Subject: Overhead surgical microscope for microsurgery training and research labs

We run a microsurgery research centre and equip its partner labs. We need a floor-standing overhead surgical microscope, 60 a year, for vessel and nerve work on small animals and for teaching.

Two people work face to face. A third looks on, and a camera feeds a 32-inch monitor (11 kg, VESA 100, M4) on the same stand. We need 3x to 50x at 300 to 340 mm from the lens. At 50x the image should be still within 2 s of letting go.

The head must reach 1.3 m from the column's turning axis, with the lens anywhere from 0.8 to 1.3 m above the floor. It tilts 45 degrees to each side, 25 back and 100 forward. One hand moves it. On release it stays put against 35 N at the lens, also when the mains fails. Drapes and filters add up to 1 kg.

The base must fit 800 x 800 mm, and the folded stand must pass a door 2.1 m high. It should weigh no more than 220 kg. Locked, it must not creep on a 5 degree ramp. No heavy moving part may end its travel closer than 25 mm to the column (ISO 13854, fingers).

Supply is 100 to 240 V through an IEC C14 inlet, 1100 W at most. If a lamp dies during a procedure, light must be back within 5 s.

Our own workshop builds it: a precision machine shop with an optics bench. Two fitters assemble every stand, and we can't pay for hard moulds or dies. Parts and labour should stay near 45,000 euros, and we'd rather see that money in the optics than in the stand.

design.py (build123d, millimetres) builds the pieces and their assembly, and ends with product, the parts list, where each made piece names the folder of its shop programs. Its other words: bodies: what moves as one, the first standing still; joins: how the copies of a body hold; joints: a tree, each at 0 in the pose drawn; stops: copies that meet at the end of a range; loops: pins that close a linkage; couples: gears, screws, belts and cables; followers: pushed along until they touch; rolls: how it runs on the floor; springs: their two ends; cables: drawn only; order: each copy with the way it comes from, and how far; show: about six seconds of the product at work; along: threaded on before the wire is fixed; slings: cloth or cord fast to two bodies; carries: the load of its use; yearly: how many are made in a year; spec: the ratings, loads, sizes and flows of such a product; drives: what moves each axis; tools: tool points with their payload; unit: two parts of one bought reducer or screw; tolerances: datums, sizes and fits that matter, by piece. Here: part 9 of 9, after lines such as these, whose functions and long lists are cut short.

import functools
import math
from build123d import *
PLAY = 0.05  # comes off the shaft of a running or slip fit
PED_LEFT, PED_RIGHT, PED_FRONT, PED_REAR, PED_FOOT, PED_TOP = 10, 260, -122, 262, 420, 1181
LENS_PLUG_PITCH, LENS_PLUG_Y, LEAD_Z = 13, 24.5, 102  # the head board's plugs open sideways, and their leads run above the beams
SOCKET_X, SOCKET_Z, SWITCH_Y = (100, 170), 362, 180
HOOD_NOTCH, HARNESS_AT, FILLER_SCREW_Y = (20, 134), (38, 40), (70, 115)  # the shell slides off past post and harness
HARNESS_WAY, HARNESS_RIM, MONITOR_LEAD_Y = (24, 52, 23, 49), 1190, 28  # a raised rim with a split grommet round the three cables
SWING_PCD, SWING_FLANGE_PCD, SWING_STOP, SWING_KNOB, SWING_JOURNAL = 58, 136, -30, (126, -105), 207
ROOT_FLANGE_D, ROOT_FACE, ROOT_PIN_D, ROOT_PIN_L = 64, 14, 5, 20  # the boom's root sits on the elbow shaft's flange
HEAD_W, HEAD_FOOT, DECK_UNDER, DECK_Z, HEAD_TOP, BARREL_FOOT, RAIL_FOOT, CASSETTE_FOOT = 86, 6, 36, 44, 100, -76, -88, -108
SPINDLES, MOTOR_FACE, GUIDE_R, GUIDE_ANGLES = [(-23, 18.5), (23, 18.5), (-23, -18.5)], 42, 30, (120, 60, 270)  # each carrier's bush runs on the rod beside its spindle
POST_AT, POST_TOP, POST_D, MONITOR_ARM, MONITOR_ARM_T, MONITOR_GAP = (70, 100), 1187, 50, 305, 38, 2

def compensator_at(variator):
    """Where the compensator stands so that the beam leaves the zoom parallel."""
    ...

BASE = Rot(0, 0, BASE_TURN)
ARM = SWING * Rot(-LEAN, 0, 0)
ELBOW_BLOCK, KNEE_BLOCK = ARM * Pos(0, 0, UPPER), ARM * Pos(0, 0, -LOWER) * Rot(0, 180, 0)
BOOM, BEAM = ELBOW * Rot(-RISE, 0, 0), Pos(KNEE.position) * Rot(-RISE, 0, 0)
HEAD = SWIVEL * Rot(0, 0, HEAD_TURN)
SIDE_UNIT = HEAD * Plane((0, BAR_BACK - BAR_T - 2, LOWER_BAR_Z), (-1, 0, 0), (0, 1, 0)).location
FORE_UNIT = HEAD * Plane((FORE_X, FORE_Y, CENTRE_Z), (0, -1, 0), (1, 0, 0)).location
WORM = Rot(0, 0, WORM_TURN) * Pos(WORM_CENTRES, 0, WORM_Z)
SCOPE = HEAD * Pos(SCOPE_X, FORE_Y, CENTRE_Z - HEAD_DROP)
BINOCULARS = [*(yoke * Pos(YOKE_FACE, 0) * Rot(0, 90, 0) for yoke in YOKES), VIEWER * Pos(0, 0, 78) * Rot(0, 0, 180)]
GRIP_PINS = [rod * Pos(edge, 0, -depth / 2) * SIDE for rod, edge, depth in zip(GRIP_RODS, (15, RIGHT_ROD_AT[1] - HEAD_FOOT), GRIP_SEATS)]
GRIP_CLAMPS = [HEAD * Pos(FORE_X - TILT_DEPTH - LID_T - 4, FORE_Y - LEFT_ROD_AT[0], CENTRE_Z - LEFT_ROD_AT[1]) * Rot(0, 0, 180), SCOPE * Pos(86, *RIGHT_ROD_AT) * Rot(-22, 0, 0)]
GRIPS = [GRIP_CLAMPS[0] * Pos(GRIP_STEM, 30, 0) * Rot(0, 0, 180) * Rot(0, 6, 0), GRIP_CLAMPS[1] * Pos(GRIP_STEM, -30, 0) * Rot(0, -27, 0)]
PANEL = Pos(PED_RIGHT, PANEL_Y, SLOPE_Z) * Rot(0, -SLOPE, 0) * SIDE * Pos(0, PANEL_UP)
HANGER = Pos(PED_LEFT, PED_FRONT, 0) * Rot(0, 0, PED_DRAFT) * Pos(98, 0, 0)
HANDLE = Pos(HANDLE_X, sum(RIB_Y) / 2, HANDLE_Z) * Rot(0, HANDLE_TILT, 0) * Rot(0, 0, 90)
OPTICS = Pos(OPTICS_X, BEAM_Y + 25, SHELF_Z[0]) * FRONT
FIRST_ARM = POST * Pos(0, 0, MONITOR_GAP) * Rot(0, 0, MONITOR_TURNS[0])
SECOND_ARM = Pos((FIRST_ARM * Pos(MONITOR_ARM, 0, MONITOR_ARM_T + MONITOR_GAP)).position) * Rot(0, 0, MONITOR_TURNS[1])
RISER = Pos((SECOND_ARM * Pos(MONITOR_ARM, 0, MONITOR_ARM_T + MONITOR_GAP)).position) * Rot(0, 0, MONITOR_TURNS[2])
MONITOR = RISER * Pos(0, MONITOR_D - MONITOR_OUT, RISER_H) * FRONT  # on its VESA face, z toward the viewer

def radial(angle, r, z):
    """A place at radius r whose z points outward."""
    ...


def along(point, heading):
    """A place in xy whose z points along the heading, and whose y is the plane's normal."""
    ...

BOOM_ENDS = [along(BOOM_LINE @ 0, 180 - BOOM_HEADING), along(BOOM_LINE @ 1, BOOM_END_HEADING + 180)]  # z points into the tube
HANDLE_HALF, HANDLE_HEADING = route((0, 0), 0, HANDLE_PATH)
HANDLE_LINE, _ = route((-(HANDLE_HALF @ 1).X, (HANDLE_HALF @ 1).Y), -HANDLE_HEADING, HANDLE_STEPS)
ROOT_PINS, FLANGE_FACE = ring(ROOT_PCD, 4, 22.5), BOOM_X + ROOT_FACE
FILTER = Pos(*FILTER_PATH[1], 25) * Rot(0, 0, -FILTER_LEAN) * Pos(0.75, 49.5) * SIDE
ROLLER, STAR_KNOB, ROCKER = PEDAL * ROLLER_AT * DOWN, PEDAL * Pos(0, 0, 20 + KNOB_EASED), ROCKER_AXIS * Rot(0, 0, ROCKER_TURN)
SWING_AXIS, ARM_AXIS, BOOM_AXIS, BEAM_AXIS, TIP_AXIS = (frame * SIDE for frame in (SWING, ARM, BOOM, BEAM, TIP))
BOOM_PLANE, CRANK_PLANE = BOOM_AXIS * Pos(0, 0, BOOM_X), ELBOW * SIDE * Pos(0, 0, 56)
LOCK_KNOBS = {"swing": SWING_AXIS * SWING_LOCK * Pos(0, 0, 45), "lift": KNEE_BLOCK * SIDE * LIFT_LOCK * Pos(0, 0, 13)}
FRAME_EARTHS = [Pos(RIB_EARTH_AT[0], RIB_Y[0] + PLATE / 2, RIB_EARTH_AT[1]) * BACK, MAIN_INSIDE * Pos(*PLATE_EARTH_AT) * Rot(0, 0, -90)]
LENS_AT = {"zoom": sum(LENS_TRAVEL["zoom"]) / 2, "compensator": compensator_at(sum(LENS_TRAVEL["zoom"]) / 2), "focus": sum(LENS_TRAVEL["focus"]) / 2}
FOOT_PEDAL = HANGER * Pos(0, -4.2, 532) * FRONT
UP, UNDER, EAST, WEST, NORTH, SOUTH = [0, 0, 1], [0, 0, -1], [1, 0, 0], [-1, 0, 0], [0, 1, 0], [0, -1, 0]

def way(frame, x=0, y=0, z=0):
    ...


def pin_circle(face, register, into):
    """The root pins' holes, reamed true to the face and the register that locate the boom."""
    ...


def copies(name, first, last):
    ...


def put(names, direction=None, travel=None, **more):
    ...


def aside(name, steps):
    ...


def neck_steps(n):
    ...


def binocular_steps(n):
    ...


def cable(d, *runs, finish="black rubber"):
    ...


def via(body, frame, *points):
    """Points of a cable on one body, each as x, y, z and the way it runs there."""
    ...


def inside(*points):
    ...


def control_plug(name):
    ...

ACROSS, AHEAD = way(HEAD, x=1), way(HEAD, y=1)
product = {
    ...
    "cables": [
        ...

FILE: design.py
        *[cable(3, via("head", SCOPE, (x, y, MOTOR_FACE + 28, 0, 0, 1), (1.2 * x, min(y, 0), LEAD_Z - 9, 0, -1, 1 - y / 20), (x, -29, LEAD_Z, -x, -10, 0),
                       (plug + x / 4, -31, LEAD_Z, -x, 0, 0), (plug, -LENS_PLUG_Y - 2, LEAD_Z, 0, 1, 0)))
          for (x, y), plug in zip(SPINDLES, (0, LENS_PLUG_PITCH, -LENS_PLUG_PITCH))],
        cable(3, via("head", SCOPE, (-30, 0, HEAD_TOP + 3.1, 0, 1, 0), (-31, 20, LEAD_Z, 0, 1, 0), (-20, 31, LEAD_Z, 1, 0, 0), (-11, 27, LEAD_Z, 0, -1, 0))),
        cable(7, via("column", FOOT_PEDAL, (0, 310, 18, 0, 1, 0), (-50, 345, 18, -1, 0, 0), (-102, 290, 18, 0, -1, 0), (-104, 0, 18, 0, -1, 0)),
              inside((-22, -140, 400, 0, 0, -1), (40, -165, 335, 1, 0, 0), (SOCKET_X[0], -141.5, SOCKET_Z, 0, 1, 0))),
        cable(5, inside(control_plug("monitor"), (62, 30, 1010, 0, 0, 1), *((HARNESS_AT[0], MONITOR_LEAD_Y, z, 0, 0, 1) for z in (PED_TOP - 30, HARNESS_RIM + 4)), (66, 28, HARNESS_RIM + 22, 2, 1, -0.3)),
              via("first monitor arm", FIRST_ARM, (42, -22, -6, 1, 1, 0), (80, 0, 7, 1, 0, 0), (MONITOR_ARM - 90, 0, 7, 1, 0, 0), (MONITOR_ARM - 62, 6, -14, 1, 1, -2), (MONITOR_ARM - 30, 52, -48, 1, 2, 0)),
              via("second monitor arm", SECOND_ARM, (72, 4, -22, 1, -0.2, 3), (110, 0, 7, 1, 0, 0), (MONITOR_ARM - 90, 0, 7, 1, 0, 0), (MONITOR_ARM - 50, -22, -5, 1, -1, 0), (MONITOR_ARM - 25, -42, 30, 1, 0, 2)),
              via("monitor", MONITOR, (45, -200, -70, 0, 1, 0), (80, -110, 0, 0, 0, 1))),
    ],
    "order": [
        put(["Base frame-1"]),
        put(copies("Damper", 1, 8)[::2], UNDER, 12),
        put(copies("Damper", 1, 8)[1::2], UP, 12),
        put(copies("Damper cap", 1, 4), UP, 30),
        put(copies("Damper washer", 1, 4), UNDER, 5),
        *[put([f"Caster stem-{k}", f"Caster fork-{k}", f"Caster wheel-{k}"], UNDER, 30) for k in range(1, 5)],
        aside("lock rocker", [
            put(["Rocker shaft-1"]),
            *[aside(f"rocker bracket {k}", [put([f"Rocker bracket-{k}"]), put([f"Rocker bush-{k}"], way(BASE, y=side), 20)]) for k, side in ((1, -1), (2, 1))],
            put(["@rocker bracket 1"], way(BASE, y=-1), 50),
            put(["@rocker bracket 2"], way(BASE, y=1), 50),
            put(["Rocker arm-1"], way(BASE, y=-1), 30),
            put(["Rocker arm-2"], way(BASE, y=1), 30),
            put(copies("Rocker pin", 1, 2), way(ROCKER, y=1), 42),
            put(["Lock cam-1"], way(ROCKER, y=1), 5),
            put(copies("M5x30 screw", 1, 2), way(ROCKER, y=-1), 32),
            put(copies("Pad bush", 1, 2), way(ROCKER, y=1), 27),
            put(copies("Pad spring", 1, 2), way(ROCKER, y=-1), 5),
            put(copies("Pad stem", 1, 2), way(ROCKER, y=-1), 70),
            put(copies("Pad washer", 1, 2), way(ROCKER, y=1), 5),
            put(copies("M8x20 screw", 1, 2), way(ROCKER, y=1), 22),
            put(copies("Floor pad", 1, 2), way(ROCKER, y=-1), 12),
            put(["Rocker spring-1"], UP, 6),
        ]),
        put(["@lock rocker"], UNDER, 20),
        put(copies("M8x25 screw", 1, 4), UNDER, 27),
        aside("mains inlet", [
            put(["Inlet bracket-1"]),
            put(["Mains inlet-1"], way(BASE, x=1), 45),
            put(copies("M3x8 dome screw", 3, 4), way(BASE, x=1), 10),
            put(copies("M3 nut", 5, 6), way(BASE, x=-1), 6),
        ]),
        put(copies("Dowel 3x8", 8, 9), UNDER, 10),
        put(["@mains inlet"], UNDER, 20),
        *[put([f"{name}-6"], UNDER, 14) for name in ("Earth lock washer", "Earth lug", "Earth screw")],
        put(["Lead bush-1"], UNDER, 12),
        put(["P-clip-1"], UNDER, 12),
        put(copies("Earth lock washer", 7, 9), UNDER, 5),
        put(copies("M4x10 dome screw", 9, 11), UNDER, 12),
        put(["Spindle-1"], UP, 20),
        put(["Lead bush-2"], UP, 12),
        put(copies("M10x25 screw", 1, 6), UP, 40),
        put(["Column stop pin-1"], UP, 26),
        put(["Base cover-1"], UP, 300),
        put(copies("M5x12 black screw", 1, 4), UP, 14),
        aside("lock block", [
            put(["Lock block-1"]),
            put(["Pedal stud-1"], way(BASE, y=-1), 20),
            aside("pedal", [
                put(["Lock pedal-1"]),
                put(["Pedal bush-1"], way(BASE, y=1), 22),
                put(["Roller stud-1", "Lock roller-1"], way(BASE, y=1), 22),
                put(["Red pedal pad-1"], UP, 20),
                put(["Green pedal pad-1"], UP, 20),
            ]),
            put(["@pedal"], way(BASE, y=-1), 45),
            put(["Star knob-1"], way(BASE, y=-1), 20),
        ]),
        put(["@lock block"], UP, 90),
        put(copies("Lock block screw", 1, 2), UP, 90),
        put(["Gap shim-1"], UP, 40),
        put(["Brake key-1"], way(BASE, x=1), 10),
        put(["Lower column bearing inner ring-1", "Lower column bearing outer ring-1"], UP, 160),
        aside("turret", [
            put(["Turret-1"]),
            put(["Column stop pin-2"], UNDER, 26),
        ]),
        put(["@turret"], UP, 170),
        put(["Upper column bearing inner ring-1", "Upper column bearing outer ring-1"], UP, 80),
        put(["Column locknut-1"], UP, 60),
        put(["Turret deck-1"], UP, 30),
        put(["Turret skirt-1"], UP, 170),
        put(["M4x10 black screw-1"], way(Rot(0, 0, 60), x=1), 14),
        put(["M4x10 black screw-2"], WEST, 14),
        put(["M4x10 black screw-3"], way(Rot(0, 0, -60), x=1), 14),
        aside("column frame", [
            put(["Floor plate-1"]),
            put(["Main plate-1"], UP, 20),
            put(copies("Rib plate", 1, 2), EAST, 20),
            put(copies("M6x25 screw", 1, 6), UNDER, 27),
            put(copies("Rib screw", 1, 6), WEST, 27),
        ]),
        put(["@column frame"], UP, 30),
        put(["Brake magnet-1", "Brake armature-1"], UP, 40),
        put(["M20 locknut-1"], UP, 20),
        put(copies("Turret screw", 1, 6), UP, 42),
        put(copies("Brake screw", 1, 4), UP, 18),
        put(["Turret cap-1"], WEST, 130),
        put(copies("M4x10 screw", 1, 2), UP, 80),
        put(copies("P-clip", 2, 3), UP, 12),
        put(copies("Earth lock washer", 10, 11), UP, 5),
        put(copies("M4x10 dome screw", 12, 13), UP, 12),
        put(["Power supply-1"], UP, 20),
        put(copies("M4x10 screw", 3, 6), UP, 50),
        put(["Earth lock washer-1"], UP, 5),
        put(["Earth lug-1"], UP, 5),
        put(["Earth screw-1"], UP, 14),
        *[put([f"{name}-{k}"], way(place, z=1), 14) for k, place in enumerate(FRAME_EARTHS, 4) for name in ("Earth lock washer", "Earth lug", "Earth screw")],
        aside("light source", [
            put(["Lamp shelf-1"]),
            put(["Disc motor-1", "Disc motor shaft-1"], UNDER, 25),
            put(["Motor nut-1"], UP, 20),
            put(copies("M3x14 screw", 1, 2), UNDER, 16),
            put(copies("M3 nut", 1, 2), UP, 14),
            put(copies("Shelf grommet", 1, 2), UP, 8),
            aside("selector mirror", [
                put(["Mirror holder-1"]),
                put(["Selector mirror-1"], way(Rot(0, 0, 135), x=1), 20),
                put(["Dowel 3x16-1"], way(Rot(0, 0, -45), x=1), 8),
            ]),
            put(["@selector mirror"], UP, 15),
            put(["M3x6 set screw-1"], way(Rot(0, 0, 135), x=1), 12),
            aside("dimmer", [
                put(["Optics bracket-1"]),
                put(["Filter bracket-1"], UP, 20),
                put(["Heat filter-1"], way(OPTICS * FILTER, z=1), 20),
                put(["Light guide port-1"], WEST, 20),
                put(["Socket nut-1"], EAST, 10),
                put(["Disc motor-2", "Disc motor shaft-2"], WEST, 25),
                put(["Motor nut-2"], EAST, 16),
                put(copies("M3x14 screw", 3, 4), WEST, 16),
                put(copies("M3 nut", 3, 4), EAST, 14),
                put(copies("M4x10 dome screw", 1, 2), UP, 12),
                aside("dimmer disc", [
                    put(["Dimmer hub-1"]),
                    put(["Dimmer disc-1"], EAST, 5),
                    put(copies("Dimmer screw", 1, 2), EAST, 8),
                    put(["Dowel 3x16-2"], UNDER, 8),
                ]),
                put(["@dimmer disc"], EAST, 10),
                put(["M3x6 set screw-2"], UP, 12),
            ]),
            put(["@dimmer"], UP, 20),
            put(copies("M4 nut", 1, 2), UNDER, 8),
            put(["Lamp holder-1", "Lamp-1"], EAST, 100),
            put(["Lamp holder-2", "Lamp-2"], EAST, 100),
            put(copies("Lamp fan", 1, 2), UNDER, 20),
            put(copies("Fan screw", 1, 8), UNDER, 37),
        ]),
        put(["@light source"], EAST, 230),
        aside("lamp supplies", [
            put(["Supply shelf-1"]),
            put(copies("Shelf grommet", 3, 4), UP, 8),
            put(copies("Lamp supply", 1, 2), UP, 20),
            put(copies("M4x8 dome screw", 1, 8), UNDER, 10),
            aside("duct", [
                put(["Duct-1"]),
                put(copies("Cut-out", 1, 2), UP, 10),
                put(copies("M4 nut", 6, 7), UNDER, 8),
                put(copies("Duct hanger", 1, 3), UP, 10),
                put(copies("M4 nut", 3, 5), UNDER, 8),
                put(["Duct plug-1"], SOUTH, 10),
            ]),
            put(["@duct"], UNDER, 10),
            put(copies("M4x8 dome screw", 9, 11), UP, 10),
        ]),
        put(["@lamp supplies"], EAST, 230),
        put(copies("M5x14 screw", 1, 4), path=[[0, 16, 0], [0, 0, -30], [220, 0, 0]]),
        put(copies("M5x14 screw", 5, 6), path=[[0, -16, 0], [0, 0, -30], [220, 0, 0]]),
        put(copies("M5x14 screw", 7, 8), path=[[0, -100, 0], [220, 0, 0]]),
        put(["Duct outlet-1"], NORTH, 24),
        put(copies("Standoff", 1, 8), EAST, 8),
        put(copies("Board rest", 1, 2), EAST, 8),
        put(["Control board-1"], EAST, 20),
        put(["Brake board-1"], EAST, 20),
        put(copies("Board screw", 1, 8), EAST, 8),
        put(["Post block-1"], EAST, 20),
        put(copies("M8x30 dome screw", 1, 4), WEST, 32),
        put(["Swing housing-1"], EAST, 70),
        put(copies("M8 washer", 1, 6), EAST, 5),
        put(copies("M8x25 screw", 5, 10), EAST, 27),
        aside("column top", [
            put(["Top deck-1"]),
            put(["Cheek-1"], UP, 10),
            put(copies("M6x25 screw", 7, 10), UNDER, 27),
        ]),
        put(["@column top"], EAST, 240),
        put(copies("Top deck side screw", 1, 3), WEST, 27),
        put(copies("M6x25 screw", 11, 14), UP, 27),
        put(["M5x30 screw-3"], SOUTH, 32),
        aside("swing shaft", [
            put(["Swing shaft-1"]),
            put(["Swing stop pin-1"], way(ARM_AXIS * radial(SWING_STOP, 25, 60), z=1), 32),
            put(["Gap shim-2"], EAST, 40),
            put(["Brake key-2"], way(ARM, y=1), 10),
            put(["Swing bearing inner ring-1", "Swing bearing outer ring-1"], EAST, 160),
        ]),
        put(["@swing shaft"], WEST, 200),
        put(["Swing bearing inner ring-2", "Swing bearing outer ring-2"], EAST, 80),
        put(["Swing locknut-1"], EAST, 60),
        put(["Brake magnet-2", "Brake armature-2"], EAST, 45),
        put(["M20 locknut-2"], EAST, 20),
        put(copies("Brake screw", 5, 8), EAST, 18),
        aside("skirt", [
            put(["Skirt-1"]),
            put(["Mains switch-1"], EAST, 30),
            put(copies("Socket", 1, 2), SOUTH, 20),
            put(copies("Socket nut", 2, 3), NORTH, 18),
            put(["Earth screw-2"], EAST, 14),
            put(["Earth lock washer-2"], WEST, 12),
            put(["Earth lug-2"], WEST, 12),
            put(["M4 nut-8"], WEST, 12),
        ]),
        put(["@skirt"], EAST, 260),
        put(["M4x10 black screw-4"], SOUTH, 12),
        put(copies("M4x10 black screw", 5, 6), EAST, 12),
        put(["M4x10 black screw-7"], NORTH, 12),
        put(["Post-1"], UP, 150),
        put(["Post screw-1"], WEST, 52),
        aside("pedestal shell", [
            put(["Pedestal shell-1"]),
            aside("control panel", [
                put(["Panel plate-1"]),
                put(copies("Potentiometer", 1, 3), way(PANEL, z=-1), 20),
                put(copies("Standoff", 9, 12), way(PANEL, z=-1), 8),
                put(["Panel board-1"], way(PANEL, z=-1), 5),
                put(copies("Board screw", 13, 16), way(PANEL, z=-1), 8),
            ]),
            put(["@control panel"], way(PANEL, z=1), 30),
            put(copies("M3x12 sunk screw", 24, 27), way(PANEL, z=1), 14),
            put(copies("M3 nut", 7, 10), way(PANEL, z=-1), 8),
            put(["Keypad-1"], way(PANEL, z=1), 20),
            put(["Display-1"], way(PANEL, z=1), 5),
            put(copies("Dial knob", 1, 3), way(PANEL, z=1), 14),
            put(["Door magnet-1"], WEST, 5),
            put(["Door interlock-1"], WEST, 5),
            aside("lamp door", [
                put(["Lamp door-1"]),
                put(["Wall leaf-1", "Door leaf-1"], EAST, 5),
                put(["Wall leaf-2", "Door leaf-2"], EAST, 5),
                put(copies("M3x8 dome screw", 5, 8), EAST, 10),
                put(["Door knob-1"], EAST, 8),
                put(copies("M3 nut", 11, 15), WEST, 8),
                put(["Earth screw-3"], EAST, 14),
                put(["Earth lock washer-3"], WEST, 12),
                put(["Earth lug-3"], WEST, 12),
                put(["M4 nut-9"], WEST, 12),
            ]),
            put(["@lamp door"], EAST, 14),
            put(copies("M3x8 dome screw", 9, 12), EAST, 12),
            put(copies("M3 nut", 16, 19), WEST, 8),
            aside("cable hook 1", [
                put(["Cable hook-1"]),
                put(copies("M5 nut", 1, 2), WEST, 16),
            ]),
            put(["@cable hook 1"], EAST, 12),
            aside("cable hook 2", [
                put(["Cable hook-2"]),
                put(copies("M5 nut", 3, 4), WEST, 16),
            ]),
            put(["@cable hook 2"], EAST, 12),
            put(copies("M5 nut", 5, 8), WEST, 10),
            put(["Hanger-1"], way(HANGER, y=-1), 10),
            put(copies("M4x10 dome screw", 3, 6), way(HANGER, y=-1), 12),
            put(copies("M4 nut", 10, 13), way(HANGER, y=1), 8),
            put(copies("M4x10 black screw", 8, 9), EAST, 10),
            put(copies("M4 nut", 14, 15), WEST, 8),
        ]),
        put(["@pedestal shell"], EAST, 270),
        put(copies("M4x10 dome screw", 7, 8), EAST, 14),
        aside("hood filler", [
            put(["Hood filler-1"]),
            put(["Hood gasket-1"], UNDER, 10),
            put(["Post seal-1"], UP, 8),
        ]),
        put(["@hood filler"], UP, 60),
        put(copies("M4x16 sunk screw", 5, 6), UP, 18),
        put(["Harness grommet-1"], UP, 14),
        aside("handle", [
            put(["Handle-1"]),
            put(copies("Handle boss", 1, 2), WEST, 30),
            put(["Ball knob-1"], way(([HANDLE * along(HANDLE_LINE @ 0, 180 - HANDLE_HEADING), HANDLE * along(HANDLE_LINE @ 1, HANDLE_HEADING)])[0], z=1), 24),
            put(["Ball knob-2"], way(([HANDLE * along(HANDLE_LINE @ 0, 180 - HANDLE_HEADING), HANDLE * along(HANDLE_LINE @ 1, HANDLE_HEADING)])[1], z=1), 24),
        ]),
        put(["@handle"], EAST, 20),
        put(copies("Handle screw", 1, 2), EAST, 92),
        put(["Swing lock knob-1"], way(LOCK_KNOBS["swing"], z=1), 85),
        put(["Pivot bush-1"], WEST, 5),
        put(["Rod shim-1"], WEST, 14),
        aside("lower rod", [
            put(["Lower rod-1"]),
            put(["Rod nut-1"], way(ARM, z=-1), 5),
            put(["Rod nut-2"], way(ARM, z=1), 5),
            put(["Rod end-1", "Rod end ball-1"], way(ARM, z=-1), 30),
            put(["Rod end-2", "Rod end ball-2"], way(ARM, z=1), 30),
        ]),
        put(["@lower rod"], WEST, 15),
        put(["Pivot washer-1"], WEST, 5),
        put(["M8x30 dome screw-5"], WEST, 32),
        aside("swing arm", [
            put(["Swing arm-1"]),
            put(["Grommet-1"], way(ARM, y=1), 8),
            put(["Grommet-2"], WEST, 8),
            put(["Arm sleeve-1"], way(ARM, z=-1), 460),
            aside("swing trim", [
                put(["Slider head-1"]),
                put(["Slider motor-1", "Slider spindle-1"], way(ARM, z=1), 600),
                put(copies("M3x12 screw", 1, 4), way(ARM, z=-1), 16),
                put(copies("Slider guide", 1, 2), way(ARM, z=-1), 10),
                put(copies("M5x16 sunk screw", 3, 4), way(ARM, z=1), 18),
                aside("slider", [
                    put(["Slider-1"]),
                    put(copies("Slider bush", 1, 2), way(ARM, z=-1), 20),
                    put(copies("Slider bush", 3, 4), way(ARM, z=1), 20),
                    put(["Slider nut-1"], way(ARM, z=-1), 22),
                ]),
                put(["@slider"], way(ARM, z=-1), 330),
                aside("slider foot", [
                    put(["Slider foot-1"]),
                    put(["Slider spindle bush-1"], way(ARM, z=1), 12),
                ]),
                put(["@slider foot"], way(ARM, z=-1), 12),
                put(copies("M5x16 sunk screw", 1, 2), way(ARM, z=-1), 18),
            ]),
            put(["@swing trim"], way(ARM, z=1), 810),
            put(copies("M5x12 black screw", 5, 8), way(ARM, y=1), 14),
            aside("elbow", [
                put(["Elbow block-1"]),
                put(["Boom lever-1"], way(ELBOW_BLOCK, z=1), 110),
                aside("elbow shaft", [
                    put(["Elbow shaft-1"]),
                    put(copies("Root pin", 1, 4), WEST, 22),
                    put(["Block bearing inner ring-1", "Block bearing outer ring-1"], EAST, 95),
                    put(["Lever key-1"], way(BOOM, z=1), 8),
                    put(["Lever key-2"], way(BOOM, z=-1), 8),
                ]),
                put(["@elbow shaft"], WEST, 110),
                put(["Block bearing inner ring-2", "Block bearing outer ring-2"], EAST, 40),
                put(["Block locknut-1"], EAST, 25),
                put(["Lever screw-1"], way(BOOM, z=1), 90),
            ]),
            put(["@elbow"], way(ARM, z=1), 180),
            aside("knee", [
                put(["Knee block-1"]),
                put(["Weight beam-1"], way(KNEE_BLOCK, z=1), 110),
                put(["Block bearing inner ring-3", "Block bearing outer ring-3"], WEST, 30),
                put(["Knee shaft-1"], WEST, 110),
                put(["Block bearing inner ring-4", "Block bearing outer ring-4"], EAST, 40),
                put(["Block locknut-2"], EAST, 25),
                put(["Cross pin-1"], way(BOOM, z=-1), 110),
                put(copies("Lift stop pin", 1, 2), WEST, 95),
            ]),
            put(["@knee"], way(ARM, z=-1), 280),
            put(copies("Block screw", 1, 8), way(ARM, y=1), 18),
            put(["Arm cap-1"], way(ARM, z=1), 20),
            put(copies("M8x20 screw", 3, 4), way(ARM, z=1), 35),
            put(["Arm spacer-1"], way(ARM, z=-1), 20),
            put(["End weight-1"], way(ARM, z=-1), 20),
            put(copies("End weight screw", 1, 2), way(ARM, z=-1), 145),
            put(["Gap shim-3"], WEST, 40),
            put(["Brake key-3"], way(BOOM, y=1), 10),
            put(["Knee plug-1"], EAST, 6),
            put(["Brake cup-1"], WEST, 70),
            put(copies("M6x25 screw", 15, 18), WEST, 75),
            put(["Brake magnet-3", "Brake armature-3"], WEST, 45),
            put(["M20 locknut-3"], WEST, 20),
            put(copies("Brake screw", 9, 12), WEST, 18),
            put(["Brake cap-1"], WEST, 20),
            put(copies("Brake screw", 13, 16), WEST, 70),
            put(["Lift lock knob-1"], way(LOCK_KNOBS["lift"], z=1), 40),
            put(copies("Link bush", 1, 2), EAST, 5),
            aside("link rod", [
                put(["Link tube-1"]),
                put(["Link eye-1"], way(ARM, z=-1), 50),
                put(["Link eye-2"], way(ARM, z=1), 50),
                put(["Link pin-1"], way(ARM, y=1), 47),
                put(["Link pin-2"], way(ARM, y=-1), 47),
                put(["Pivot bearing inner ring-1", "Pivot bearing outer ring-1"], EAST, 30),
                put(["Pivot bearing inner ring-2", "Pivot bearing outer ring-2"], EAST, 30),
                put(["Pivot bearing inner ring-3", "Pivot bearing outer ring-3"], EAST, 30),
                put(["Pivot bearing inner ring-4", "Pivot bearing outer ring-4"], EAST, 30),
            ]),
            put(["@link rod"], EAST, 30),
            put(copies("Pivot washer", 2, 3), EAST, 15),
            put(copies("Link pivot screw", 1, 2), EAST, 55),
            put(["Rise stop pin-1"], EAST, 25),
            put(["Short bush-3"], EAST, 5),
            aside("bell crank", [
                put(["Bell crank-1"]),
                put(["Head bearing inner ring-11", "Head bearing outer ring-11"], EAST, 30),
                put(["Head bearing inner ring-12", "Head bearing outer ring-12"], EAST, 30),
                put(["Pivot bush-2"], EAST, 5),
                put(["Pivot bush-3"], WEST, 5),
            ]),
            put(["@bell crank"], EAST, 25),
            put(["Head washer-6"], EAST, 5),
            put(["Short pivot screw-3"], EAST, 42),
        ]),
        put(["@swing arm"], WEST, 30),
        put(["Hub plate-1"], WEST, 20),
        put(copies("Hub screw", 1, 6), WEST, 135),
        put(["Rod shim-2"], EAST, 5),
        put(["Pivot washer-4"], EAST, 5),
        put(["M8x30 dome screw-6"], EAST, 32),
        put(["Trim motor-1", "Trim motor shaft-1"], way(BOOM, y=1), 85),
        put(["Trim motor screw-1"], WEST, 7),
        aside("weight guides", [
            put(["Front plate-1"]),
            put(["Pivot bearing inner ring-5", "Pivot bearing outer ring-5"], way(BOOM, y=1), 10),
            put(copies("Weight guide", 1, 2), way(BOOM, y=1), 20),
            put(copies("M10x25 screw", 7, 8), way(BOOM, y=-1), 27),
        ]),
        put(["@weight guides"], way(BOOM, y=1), 60),
        put(copies("M8x25 screw", 11, 13), way(BOOM, y=1), 60),
        put(["Limit switch-1"], way(BOOM, y=1), 30),
        aside("moving weight", [
            put(["Moving weight-1"]),
            put(copies("Guide bush", 1, 2), way(BOOM, y=-1), 30),
            put(copies("Guide bush", 3, 4), way(BOOM, y=1), 30),
            put(["Lead screw-1", "Lead nut-1"], way(BOOM, y=-1), 250),
            put(copies("M5x14 screw", 9, 11), way(BOOM, y=-1), 18),
        ]),
        put(["@moving weight"], way(BOOM, y=1), 330),
        aside("rear plate", [
            put(["Rear plate-1"]),
            put(["Pivot bearing inner ring-6", "Pivot bearing outer ring-6"], way(BOOM, y=-1), 10),
        ]),
        put(["@rear plate"], way(BOOM, y=1), 20),
        put(copies("M10x25 screw", 9, 10), way(BOOM, y=1), 27),
        put(["Limit switch-2"], way(BOOM, y=1), 35),
        put(["Weight cover-1"], way(BOOM, z=-1), 90),
        put(["Weight cover-2"], way(BOOM, z=1), 90),
        put(copies("M4x8 dome screw", 12, 15), way(BOOM, z=-1), 10),
        put(copies("M4x8 dome screw", 16, 19), way(BOOM, z=1), 10),
        put(["Rod shim-3"], WEST, 14),
        aside("upper rod", [
            put(["Upper rod-1"]),
            put(["Cable clip-1"], way(BOOM, y=-1), 680),
            put(["Cable clip-2"], way(BOOM, y=-1), 500),
            put(["Cable clip-3"], way(BOOM, y=-1), 310),
            put(["Cable clip-4"], way(BOOM, y=-1), 150),
            put(["Rod nut-3"], way(BOOM, y=1), 5),
            put(["Rod nut-4"], way(BOOM, y=-1), 5),
            put(["Rod end-3", "Rod end ball-3"], way(BOOM, y=1), 30),
            put(["Rod end-4", "Rod end ball-4"], way(BOOM, y=-1), 30),
        ]),
        put(["@upper rod"], WEST, 15),
        put(["Pivot washer-5"], WEST, 5),
        put(["M8x30 dome screw-7"], WEST, 32),

        aside("boom", [
            put(["Boom-1"]),
            put(["Boom root-1"], way(BOOM_PLANE * BOOM_ENDS[0], z=-1), 65),
            put(["Boom tip-1"], way(BOOM_PLANE * BOOM_ENDS[1], z=-1), 65),
            put(copies("Boom pin", 1, 2), EAST, 57),
            put(["Tip axle-1"], EAST, 10),
            aside("tip link", [
                put(["Tip link-1"]),
                put(["Tip bearing inner ring-1", "Tip bearing outer ring-1"], WEST, 12),
                put(["Tip spacer-1"], EAST, 42),
                put(["Tip bearing inner ring-2", "Tip bearing outer ring-2"], EAST, 12),
                put(["Link bush-3"], EAST, 5),
            ]),
            put(["@tip link"], EAST, 55),
            put(["Tip washer-1"], EAST, 5),
            put(["Tip screw-1"], EAST, 102),
        ]),
        put(["@boom"], WEST, 30),
        put(copies("Boom root screw", 1, 8), WEST, 60),
        put(["Rod shim-4"], EAST, 5),
        put(["Pivot washer-6"], EAST, 5),
        put(["Link pivot screw-3"], EAST, 47),
        put(["Swivel spindle-1"], UNDER, 20),
        put(copies("Swivel spindle screw", 1, 3), UNDER, 25),
        put(["Stop pin-1"], UNDER, 20),
        put(["Small brake key-1"], EAST, 8),
        aside("head swivel", [
            put(["Swivel housing-1"]),
            put(["Gap shim-4"], UP, 30),
            put(["Swivel bearing inner ring-1", "Swivel bearing outer ring-1"], UP, 30),
            put(["Swivel bearing inner ring-2", "Swivel bearing outer ring-2"], UNDER, 30),
            put(["Swivel ring-1"], UP, 5),
            put(["Small brake magnet-1", "Small brake armature-1"], UP, 45),
            put(copies("Swivel brake screw", 1, 4), UP, 48),
            put(["Stop pin-2"], way(HEAD, y=1), 20),
        ]),
        put(["@head swivel"], UNDER, 90),
        put(["Swivel locknut-1"], UNDER, 20),
        aside("side tilt", [
            put(["Side housing-1"]),
            put(["Tilt bearing inner ring-1", "Tilt bearing outer ring-1"], way(HEAD, y=1), 10),
            put(["Tilt bearing inner ring-2", "Tilt bearing outer ring-2"], way(HEAD, y=-1), 10),
            put(["Tilt shaft-1"], way(HEAD, y=1), 95),
            put(["M20 locknut-4"], way(HEAD, y=-1), 75),
            put(["Mesh pin-1"], way(SIDE_UNIT, z=-1), 22),
            aside("side worm drive", [
                put(["Motor block-1"]),
                put(["Worm bush-1"], path=[way(SIDE_UNIT * WORM, y=-7), way(SIDE_UNIT, z=-25)]),
                put(["Worm bush-2"], path=[way(SIDE_UNIT * WORM, y=7), way(SIDE_UNIT, z=-25)]),
                put(["Worm-1"], way(SIDE_UNIT, z=-1), 25),
                put(["Disc spring-1"], way(SIDE_UNIT, z=-1), 25),
                put(["Tilt motor-1", "Tilt motor shaft-1"], way(SIDE_UNIT * WORM, y=1), 60),
                put(["Tilt motor screw-1"], way(SIDE_UNIT * WORM, x=-1), 12),
            ]),
            put(["@side worm drive"], way(SIDE_UNIT, z=-1), 75),
            put(copies("Motor block screw", 1, 2), way(HEAD, y=-1), 75),
            aside("side clutch", [
                put(["Clutch carrier-1"]),
                put(["Worm wheel-1"], way(HEAD, y=1), 15),
                *[put(names, way(SIDE_UNIT, z=-1), 18) for k in (1, 2) for names in ([f"Clutch bearing inner ring-{k}", f"Clutch bearing outer ring-{k}"], [f"Clutch spacer-{k}"])],
                put(["Small brake magnet-2", "Small brake armature-2"], way(HEAD, y=-1), 10),
                put(copies("M4x10 screw", 7, 10), way(HEAD, y=-1), 12),
                put(["Slip ring-1"], way(HEAD, y=-1), 25),
            ]),
            put(["@side clutch"], way(SIDE_UNIT, z=-1), 65),
            put(["Small brake key-2"], way(HEAD, y=-1), 25),
            put(["Shaft washer-1"], way(HEAD, y=-1), 5),
            put(["M5x12 black screw-9"], way(HEAD, y=-1), 12),
            aside("side lid", [
                put(["Side lid-1"]),
                put(["Brush block-1"], way(HEAD, y=1), 5),
                put(copies("M3x12 screw", 20, 21), way(HEAD, y=-1), 18),
            ]),
            put(["@side lid"], way(HEAD, y=-1), 26),
            put(copies("M4x14 screw", 1, 2), way(HEAD, y=-1), 22),
            put(["Stop pin-3"], way(HEAD, y=1), 20),
            put(["Balance switch-1"], way(HEAD, y=-1), 20),
        ]),
        put(["@side tilt"], UNDER, 20),
        put(["Swivel screw-1"], way(HEAD, x=1), 22),
        put(["Swivel screw-2"], way(HEAD, y=1), 22),
        put(["Swivel screw-3"], way(HEAD, x=-1), 22),
        put(["Lower bar-1"], way(HEAD, y=1), 10),
        put(copies("M5x14 screw", 12, 15), way(HEAD, y=1), 16),
        put(["Pivot bush-4"], way(HEAD, y=1), 5),
        aside("upper bar", [
            put(["Upper bar-1"]),
            put(["Pivot bearing inner ring-7", "Pivot bearing outer ring-7"], way(HEAD, y=1), 15),
            put(["Pivot bearing inner ring-8", "Pivot bearing outer ring-8"], way(HEAD, y=1), 15),
        ]),
        put(["@upper bar"], AHEAD, 20),
        put(["Pivot washer-7"], way(HEAD, y=1), 5),
        put(["M8x30 dome screw-8"], way(HEAD, y=1), 32),
        put(["Short bush-1"], way(HEAD, y=1), 5),
        put(copies("Long bush", 1, 2), way(HEAD, y=1), 5),
        aside("second link", [
            put(["Second link-1"]),
            *[put([f"Head bearing inner ring-{k}", f"Head bearing outer ring-{k}"], way(HEAD, y=1), 22) for k in range(1, 5)],
        ]),
        put(["@second link"], AHEAD, 55),
        put(["Head washer-1"], way(HEAD, y=1), 5),
        put(["Short pivot screw-1"], way(HEAD, y=1), 42),
        aside("head", [
            put(["Head body-1"]),
            put(["Right grip rod-1"], way(HEAD, x=1), 14),
            put(["Dowel 4x26-6"], UNDER, 28),
            put(copies("Diverging lens", 3, 4), UNDER, 40),
            put(["Dowel 3x8-1"], UP, 65),
            put(copies("Lens guide", 1, 3), UNDER, 50),
            put(copies("M3x12 screw", 5, 7), UP, 70),
            put(["Clamp collar-1"], UNDER, 115),
            aside("compensator carrier", [
                put(["Zoom carrier-2"]),
                put(copies("Compensator lens", 1, 2), UNDER, 10),
                put(["Spindle nut-2"], UP, 10),
                put(["Carrier bush-2"], UNDER, 10),
            ]),
            put(["@compensator carrier"], UNDER, 115),
            put(["Clamp collar-2"], UNDER, 85),
            aside("zoom carrier", [
                put(["Zoom carrier-1"]),
                put(copies("Diverging lens", 1, 2), UP, 10),
                put(["Spindle nut-1"], UP, 10),
                put(["Carrier bush-1"], UP, 10),
            ]),
            put(["@zoom carrier"], UNDER, 95),
            aside("zoom plate", [
                put(["Zoom plate-1"]),
                put(copies("Front lens", 1, 2), UP, 10),
                aside("iris blade", [put(["Iris blade-1"]), put(["Iris rack-1"], UNDER, 5)]),
                put(["@iris blade"], UNDER, 5),
                put(["Iris cover-1"], UNDER, 5),
                put(copies("Board screw", 19, 21), UNDER, 8),
            ]),
            put(["@zoom plate"], UNDER, 48),
            put(["M3x6 set screw-3"], way(HEAD, x=-1), 12),
            put(["M3x6 set screw-4"], ACROSS, 12),
            put(["Clamp collar-3"], UNDER, 38),
            aside("focus carrier", [
                put(["Focus carrier-1"]),
                put(["Focus lens-1"], UP, 10),
                put(["Spindle nut-3"], UP, 10),
                put(["Carrier bush-3"], UP, 10),
            ]),
            put(["@focus carrier"], UNDER, 42),
            *[put([f"Lens motor-{k}", f"Lens spindle-{k}"], UP, 185) for k in (1, 2, 3)],
            aside("barrel", [
                put(["Barrel-1"]),
                put(["Iris pinion-1"], way(HEAD, x=-1), 18),
                put(["Knob ring-1"], ACROSS, 10),
                put(["Iris knob-1"], ACROSS, 10),
            ]),
            put(["@barrel"], UNDER, 95),
            aside("objective rail", [put(["Objective rail-1"]), put(["Collector lens-1"], UP, 8)]),
            put(["@objective rail"], UNDER, 10),
            put(copies("M3x12 sunk screw", 1, 3), UNDER, 25),
            put(["Light guide ferrule-1"], way(HEAD, y=1), 22),
            aside("extender", [
                put(["Extender turret-1"]),
                put(["Extender shaft-1"], UP, 28),
                put(copies("Extender lens", 1, 2), UNDER, 8),
                put(copies("Diverging lens", 5, 6), UP, 8),
            ]),
            put(["@extender"], UP, 65),
            put(copies("Standoff", 13, 14), UP, 62),
            put(copies("Standoff", 15, 16), UP, 52),
            aside("prism deck", [
                put(["Prism deck-1"]),
                put(copies("Beam splitter", 1, 2), UP, 5),
                put(["Tube lens-1", "Tube lens-3"], way(HEAD, y=-1), 5),
                put(["Tube lens-2", "Tube lens-4"], AHEAD, 5),
            ]),
            put(["@prism deck"], UP, 62),
            put(copies("Board screw", 17, 18), UP, 42),
            aside("head lid", [
                put(["Head lid-1"]),
                put(copies("Lid insert", 1, 4), UNDER, 12),
                put(["Head board-1"], UNDER, 10),
                put(copies("Board screw", 9, 12), UNDER, 14),
            ]),
            put(["@head lid"], UP, 28),
            put(copies("M3x14 screw", 5, 8), UP, 22),
            put(["Knob ring-2"], UP, 12),
            put(["Extender knob-1"], UP, 12),
            put(["Port ring-1"], way(HEAD, x=1), 5),
            put(copies("M3x12 screw", 8, 9), way(HEAD, x=1), 12),
            *neck_steps(1),
            *neck_steps(2),
            put(["Cross slide-1"], way(HEAD, x=-1), 5),
            put(copies("M5x14 screw", 16, 19), way(HEAD, x=-1), 26),
            put(["Head slide-1"], AHEAD, 60),
            put(["Balance nut-2"], way(HEAD, x=-1), 25),
            put(["Clamp collar-5"], way(HEAD, x=-1), 14),
            put(["Balance screw-2"], AHEAD, 57),
            put(["M4x4 set screw-1"], UP, 6),
            put(["Balance nut-1"], way(HEAD, x=-1), 14),
        ]),
        aside("fore tilt", [
            put(["Fore housing-1"]),
            put(["Tilt bearing inner ring-3", "Tilt bearing outer ring-3"], way(HEAD, x=1), 10),
            put(["Tilt bearing inner ring-4", "Tilt bearing outer ring-4"], way(HEAD, x=-1), 10),
            put(["Tilt shaft-2"], way(HEAD, x=1), 95),
            put(["M20 locknut-5"], way(HEAD, x=-1), 75),
            put(["Mesh pin-2"], way(FORE_UNIT, z=-1), 22),
            aside("fore worm drive", [
                put(["Motor block-2"]),
                put(["Worm bush-3"], path=[way(FORE_UNIT * WORM, y=-7), way(FORE_UNIT, z=-25)]),
                put(["Worm bush-4"], path=[way(FORE_UNIT * WORM, y=7), way(FORE_UNIT, z=-25)]),
                put(["Worm-2"], way(FORE_UNIT, z=-1), 25),
                put(["Disc spring-2"], way(FORE_UNIT, z=-1), 25),
                put(["Tilt motor-2", "Tilt motor shaft-2"], way(FORE_UNIT * WORM, y=1), 60),
                put(["Tilt motor screw-2"], way(FORE_UNIT * WORM, x=-1), 12),
            ]),
            put(["@fore worm drive"], way(FORE_UNIT, z=-1), 75),
            put(copies("Motor block screw", 3, 4), way(HEAD, x=-1), 75),
            aside("fore clutch", [
                put(["Clutch carrier-2"]),
                put(["Worm wheel-2"], way(HEAD, x=1), 15),
                *[put(names, way(FORE_UNIT, z=-1), 18) for k in (3, 4) for names in ([f"Clutch bearing inner ring-{k}", f"Clutch bearing outer ring-{k}"], [f"Clutch spacer-{k}"])],
                put(["Small brake magnet-3", "Small brake armature-3"], way(HEAD, x=-1), 10),
                put(copies("M4x10 screw", 11, 14), way(HEAD, x=-1), 12),
                put(["Slip ring-2"], way(HEAD, x=-1), 25),
            ]),
            put(["@fore clutch"], way(FORE_UNIT, z=-1), 65),
            put(["Small brake key-3"], way(HEAD, x=-1), 25),
            put(["Shaft washer-2"], way(HEAD, x=-1), 5),
            put(["M5x12 black screw-10"], way(HEAD, x=-1), 12),
            aside("fore lid", [
                put(["Fore lid-1"]),
                put(["Left grip rod-1"], way(HEAD, x=-1), 12),
                put(["Dowel 4x26-5"], way(GRIP_PINS[0], z=1), 28),
                put(["Brush block-2"], way(HEAD, x=1), 5),
                put(copies("M3x12 screw", 22, 23), way(HEAD, x=-1), 18),
            ]),
            put(["@fore lid"], way(HEAD, x=-1), 26),
            put(copies("M4x14 screw", 3, 5), way(HEAD, x=-1), 22),
            put(["Shift strip-1"], way(HEAD, y=1), 5),
            put(copies("M5x16 sunk screw", 5, 7), way(HEAD, y=1), 18),
            put(["Lower link-1"], way(HEAD, x=-1), 105),
            put(["Shift nut-1"], way(HEAD, y=1), 30),
            put(["Shift motor-1", "Shift spindle-1"], way(HEAD, x=-1), 62),
            put(["Short bush-2"], way(HEAD, y=1), 5),
            put(["Long bush-3"], way(HEAD, y=1), 5),
            aside("saddle", [
                put(["Saddle-1"]),
                put(["Stop pin-4"], way(HEAD, x=-1), 20),
            ]),
            put(["@saddle"], ACROSS, 10),
            put(copies("M5x14 screw", 20, 23), way(HEAD, x=1), 30),
            put(["Saddle cap-1"], UP, 5),
            put(copies("M4x16 sunk screw", 1, 2), UP, 16),
            put(["@head"], UNDER, 95),
            put(["Port ring-2"], way(HEAD, x=-1), 5),
            put(copies("M3x12 screw", 10, 11), way(HEAD, x=-1), 12),
            aside("saddle foot", [
                put(["Saddle foot-1"]),
                put(["Balance screw-1"], UNDER, 57),
                put(["Clamp collar-4"], UP, 52),
            ]),
            put(["@saddle foot"], UNDER, 52),
            put(copies("M4x16 sunk screw", 3, 4), UNDER, 16),
            put(["Slide knob-1"], way(HEAD, y=-1), 20),
        ]),
        put(["@fore tilt"], way(HEAD, y=-1), 55),
        put(["Head washer-2"], way(HEAD, y=1), 5),
        put(["Short pivot screw-2"], way(HEAD, y=1), 42),
        aside("C arm", [
            put(["C arm-1"]),
            *[put([f"Head bearing inner ring-{k}", f"Head bearing outer ring-{k}"], way(HEAD, y=1), 22) for k in range(5, 11)],
        ]),
        put(["@C arm"], AHEAD, 22),
        put(copies("Head washer", 3, 5), way(HEAD, y=1), 5),
        put(copies("Long pivot screw", 1, 3), way(HEAD, y=1), 72),
        aside("objective", [
            put(["Cassette-1"]),
            put(["Objective lens-1"], UNDER, 15),
            put(["Light lens-1"], UNDER, 10),
            put(["Ball plunger-1"], AHEAD, 12),
            aside("objective ring", [put(["Objective ring-1"]), put(["Light baffle-1"], UNDER, 20), put(copies("M3x12 sunk screw", 4, 5), way(HEAD, y=-1), 14)]),
            put(["@objective ring"], UNDER, 5),
            put(copies("Ring screw", 1, 5), UNDER, 26),
            put(["Latch-1"], way(HEAD, x=1), 5),
            put(["M3x8 screw-1"], way(HEAD, x=1), 16),
        ]),
        put(["@objective"], way(HEAD, y=-1), 95),
        put(["Safety screw-1"], UNDER, 30),
        aside("camera", [
            put(["Camera adapter-1"]),
            put(["Camera-1"], way(HEAD, x=-1), 6),
        ]),
        put(["@camera"], way(HEAD, x=-1), 10),
        put(["Dog screw-1"], way(HEAD, y=1), 8),
        aside("side viewer", [
            put(["Periscope-1"]),
            put(["Periscope prism-1", "Roof prism-5"], way(HEAD, y=1), 30),
            put(["Tube lens-5"], way(HEAD, x=-1), 14),
            put(["Periscope cover-1"], way(HEAD, y=1), 5),
            put(copies("M3x8 dome screw", 1, 2), way(HEAD, y=1), 10),
            put(["Viewer knuckle-1"], way(HEAD, x=1), 10),
            put(["Viewer ring-1"], way(HEAD, x=1), 12),
            put(["Viewer tube-1"], way(HEAD, x=1), 12),
            put(["Viewer splitter-1"], way(HEAD, x=1), 25),
        ]),
        put(["@side viewer"], ACROSS, 10),
        put(copies("Dog screw", 2, 3), way(HEAD, y=-1), 10),
        *[step for k in (1, 2, 3) for step in binocular_steps(k)],
        *[put([f"Neck knob-{k}"], path=[way(p, x=20), way(p, y=-60)]) for k, p in enumerate(BINOCULARS[:2], 1)],
        put(["Dog screw-4"], way(HEAD, y=1), 8),
        put(["Grip clamp-1"], way(HEAD, x=-1), 32),
        put(["Clamp lever-1"], UNDER, 14),
        aside("left grip", [
            put(["Grip-1"]),
            put(["Grip stem-1"], way(HEAD, y=1), 28),
            put(copies("Push button", 1, 3), way(HEAD, y=-1), 10),
            put(["Push button-4"], way(GRIPS[0], x=1), 10),
            put(["Grip joystick-1"], way(GRIPS[0], x=1), 12),
        ]),
        put(["@left grip"], way(GRIPS[0], y=-1), 30),
        put(["Stem screw-1"], UNDER, 10),
        put(["Grip clamp-2"], way(HEAD, x=1), 32),
        put(["Clamp lever-2"], way(GRIP_CLAMPS[1], z=-1), 14),
        aside("right grip", [
            put(["Grip-2"]),
            put(["Grip stem-2"], way(GRIP_CLAMPS[1], y=1), 28),
            put(copies("Push button", 5, 7), way(GRIP_CLAMPS[1], y=-1), 10),
            put(["Push button-8"], way(GRIPS[1], x=1), 10),
            put(["Grip joystick-2"], way(GRIPS[1], x=1), 12),
        ]),
        put(["@right grip"], way(GRIPS[1], y=-1), 30),
        put(["Stem screw-2"], way(GRIP_CLAMPS[1], z=-1), 10),
        put(["Foot switch-1", *copies("Foot rocker", 1, 2), "Foot joystick-1"], path=[[0, 0, 24], way(HANGER, y=-70)]),
        put(copies("Stop pin", 5, 6), UP, 20),
        aside("first monitor arm", [
            put(["Monitor arm-1"]),
            put(["Monitor bush-1"], UNDER, 32),
            put(copies("Stop pin", 7, 8), UP, 20),
            put(["Elbow pin-1"], UNDER, 75),
        ]),
        put(["@first monitor arm"], UP, 40),
        put(["Swivel cap-1"], UP, 8),
        put(["M6x16 sunk screw-1"], UP, 18),
        aside("second monitor arm", [
            put(["Monitor arm-2"]),
            put(["Monitor bush-2"], UNDER, 32),
            put(["Monitor bush-3"], UP, 32),
            put(copies("Stop pin", 9, 10), UP, 20),
        ]),
        put(["@second monitor arm"], UP, 40),
        put(["Swivel cap-2"], UP, 8),
        put(["M6x16 sunk screw-2"], UP, 18),
        aside("riser", [
            put(["Riser foot-1"]),
            put(["Riser tube-1"], UP, 55),
            put(["Monitor head-1"], UP, 60),
            put(["Riser pin-1"], way(RISER, x=1), 42),
            put(["Monitor head pin-1"], way(RISER, x=1), 57),
            put(["Riser plug-1"], UP, 15),
            put(["Vesa plate-1"], way(RISER, y=-1), 5),
            put(copies("M6x16 sunk screw", 3, 6), way(RISER, y=-1), 22),
        ]),
        put(["@riser"], UP, 40),
        put(["Swivel cap-3"], UNDER, 8),
        put(["M6x16 sunk screw-7"], UNDER, 18),
        put(["Monitor-1", "Monitor bezel-1", "Monitor screen-1"], way(RISER, y=-1), 20),
        put(copies("M4x14 screw", 6, 9), way(RISER, y=1), 16),
    ],
    "show": [
        {"move": {"swing": 30, "lift": -20, "column": -25, "trim": 15, "swing trim": 25}, "seconds": 2},
        {"move": {"head swivel": -60, "side tilt": 25, "fore tilt": 50, "shift": 8, "incline 1": 50, "zoom": 18,
                  "compensator": compensator_at(LENS_AT["zoom"] + 18) - LENS_AT["compensator"], "focus": 6}, "seconds": 2},
        {"move": dict.fromkeys(("swing", "lift", "column", "trim", "swing trim", "head swivel", "side tilt", "fore tilt", "shift", "incline 1", "zoom", "compensator", "focus"), 0), "seconds": 2},
    ],
    "tolerances": {"Elbow shaft": pin_circle(FLANGE_FACE, ROOT_FLANGE_D - PLAY, 1), "Boom root": pin_circle(ROOT_FACE, ROOT_FLANGE_D, -1)},
    "spec": {"grams": 220000, "volts": 230, "watts": 1100, "mates": [["Vesa plate-1", "VESA 100"]]},
}
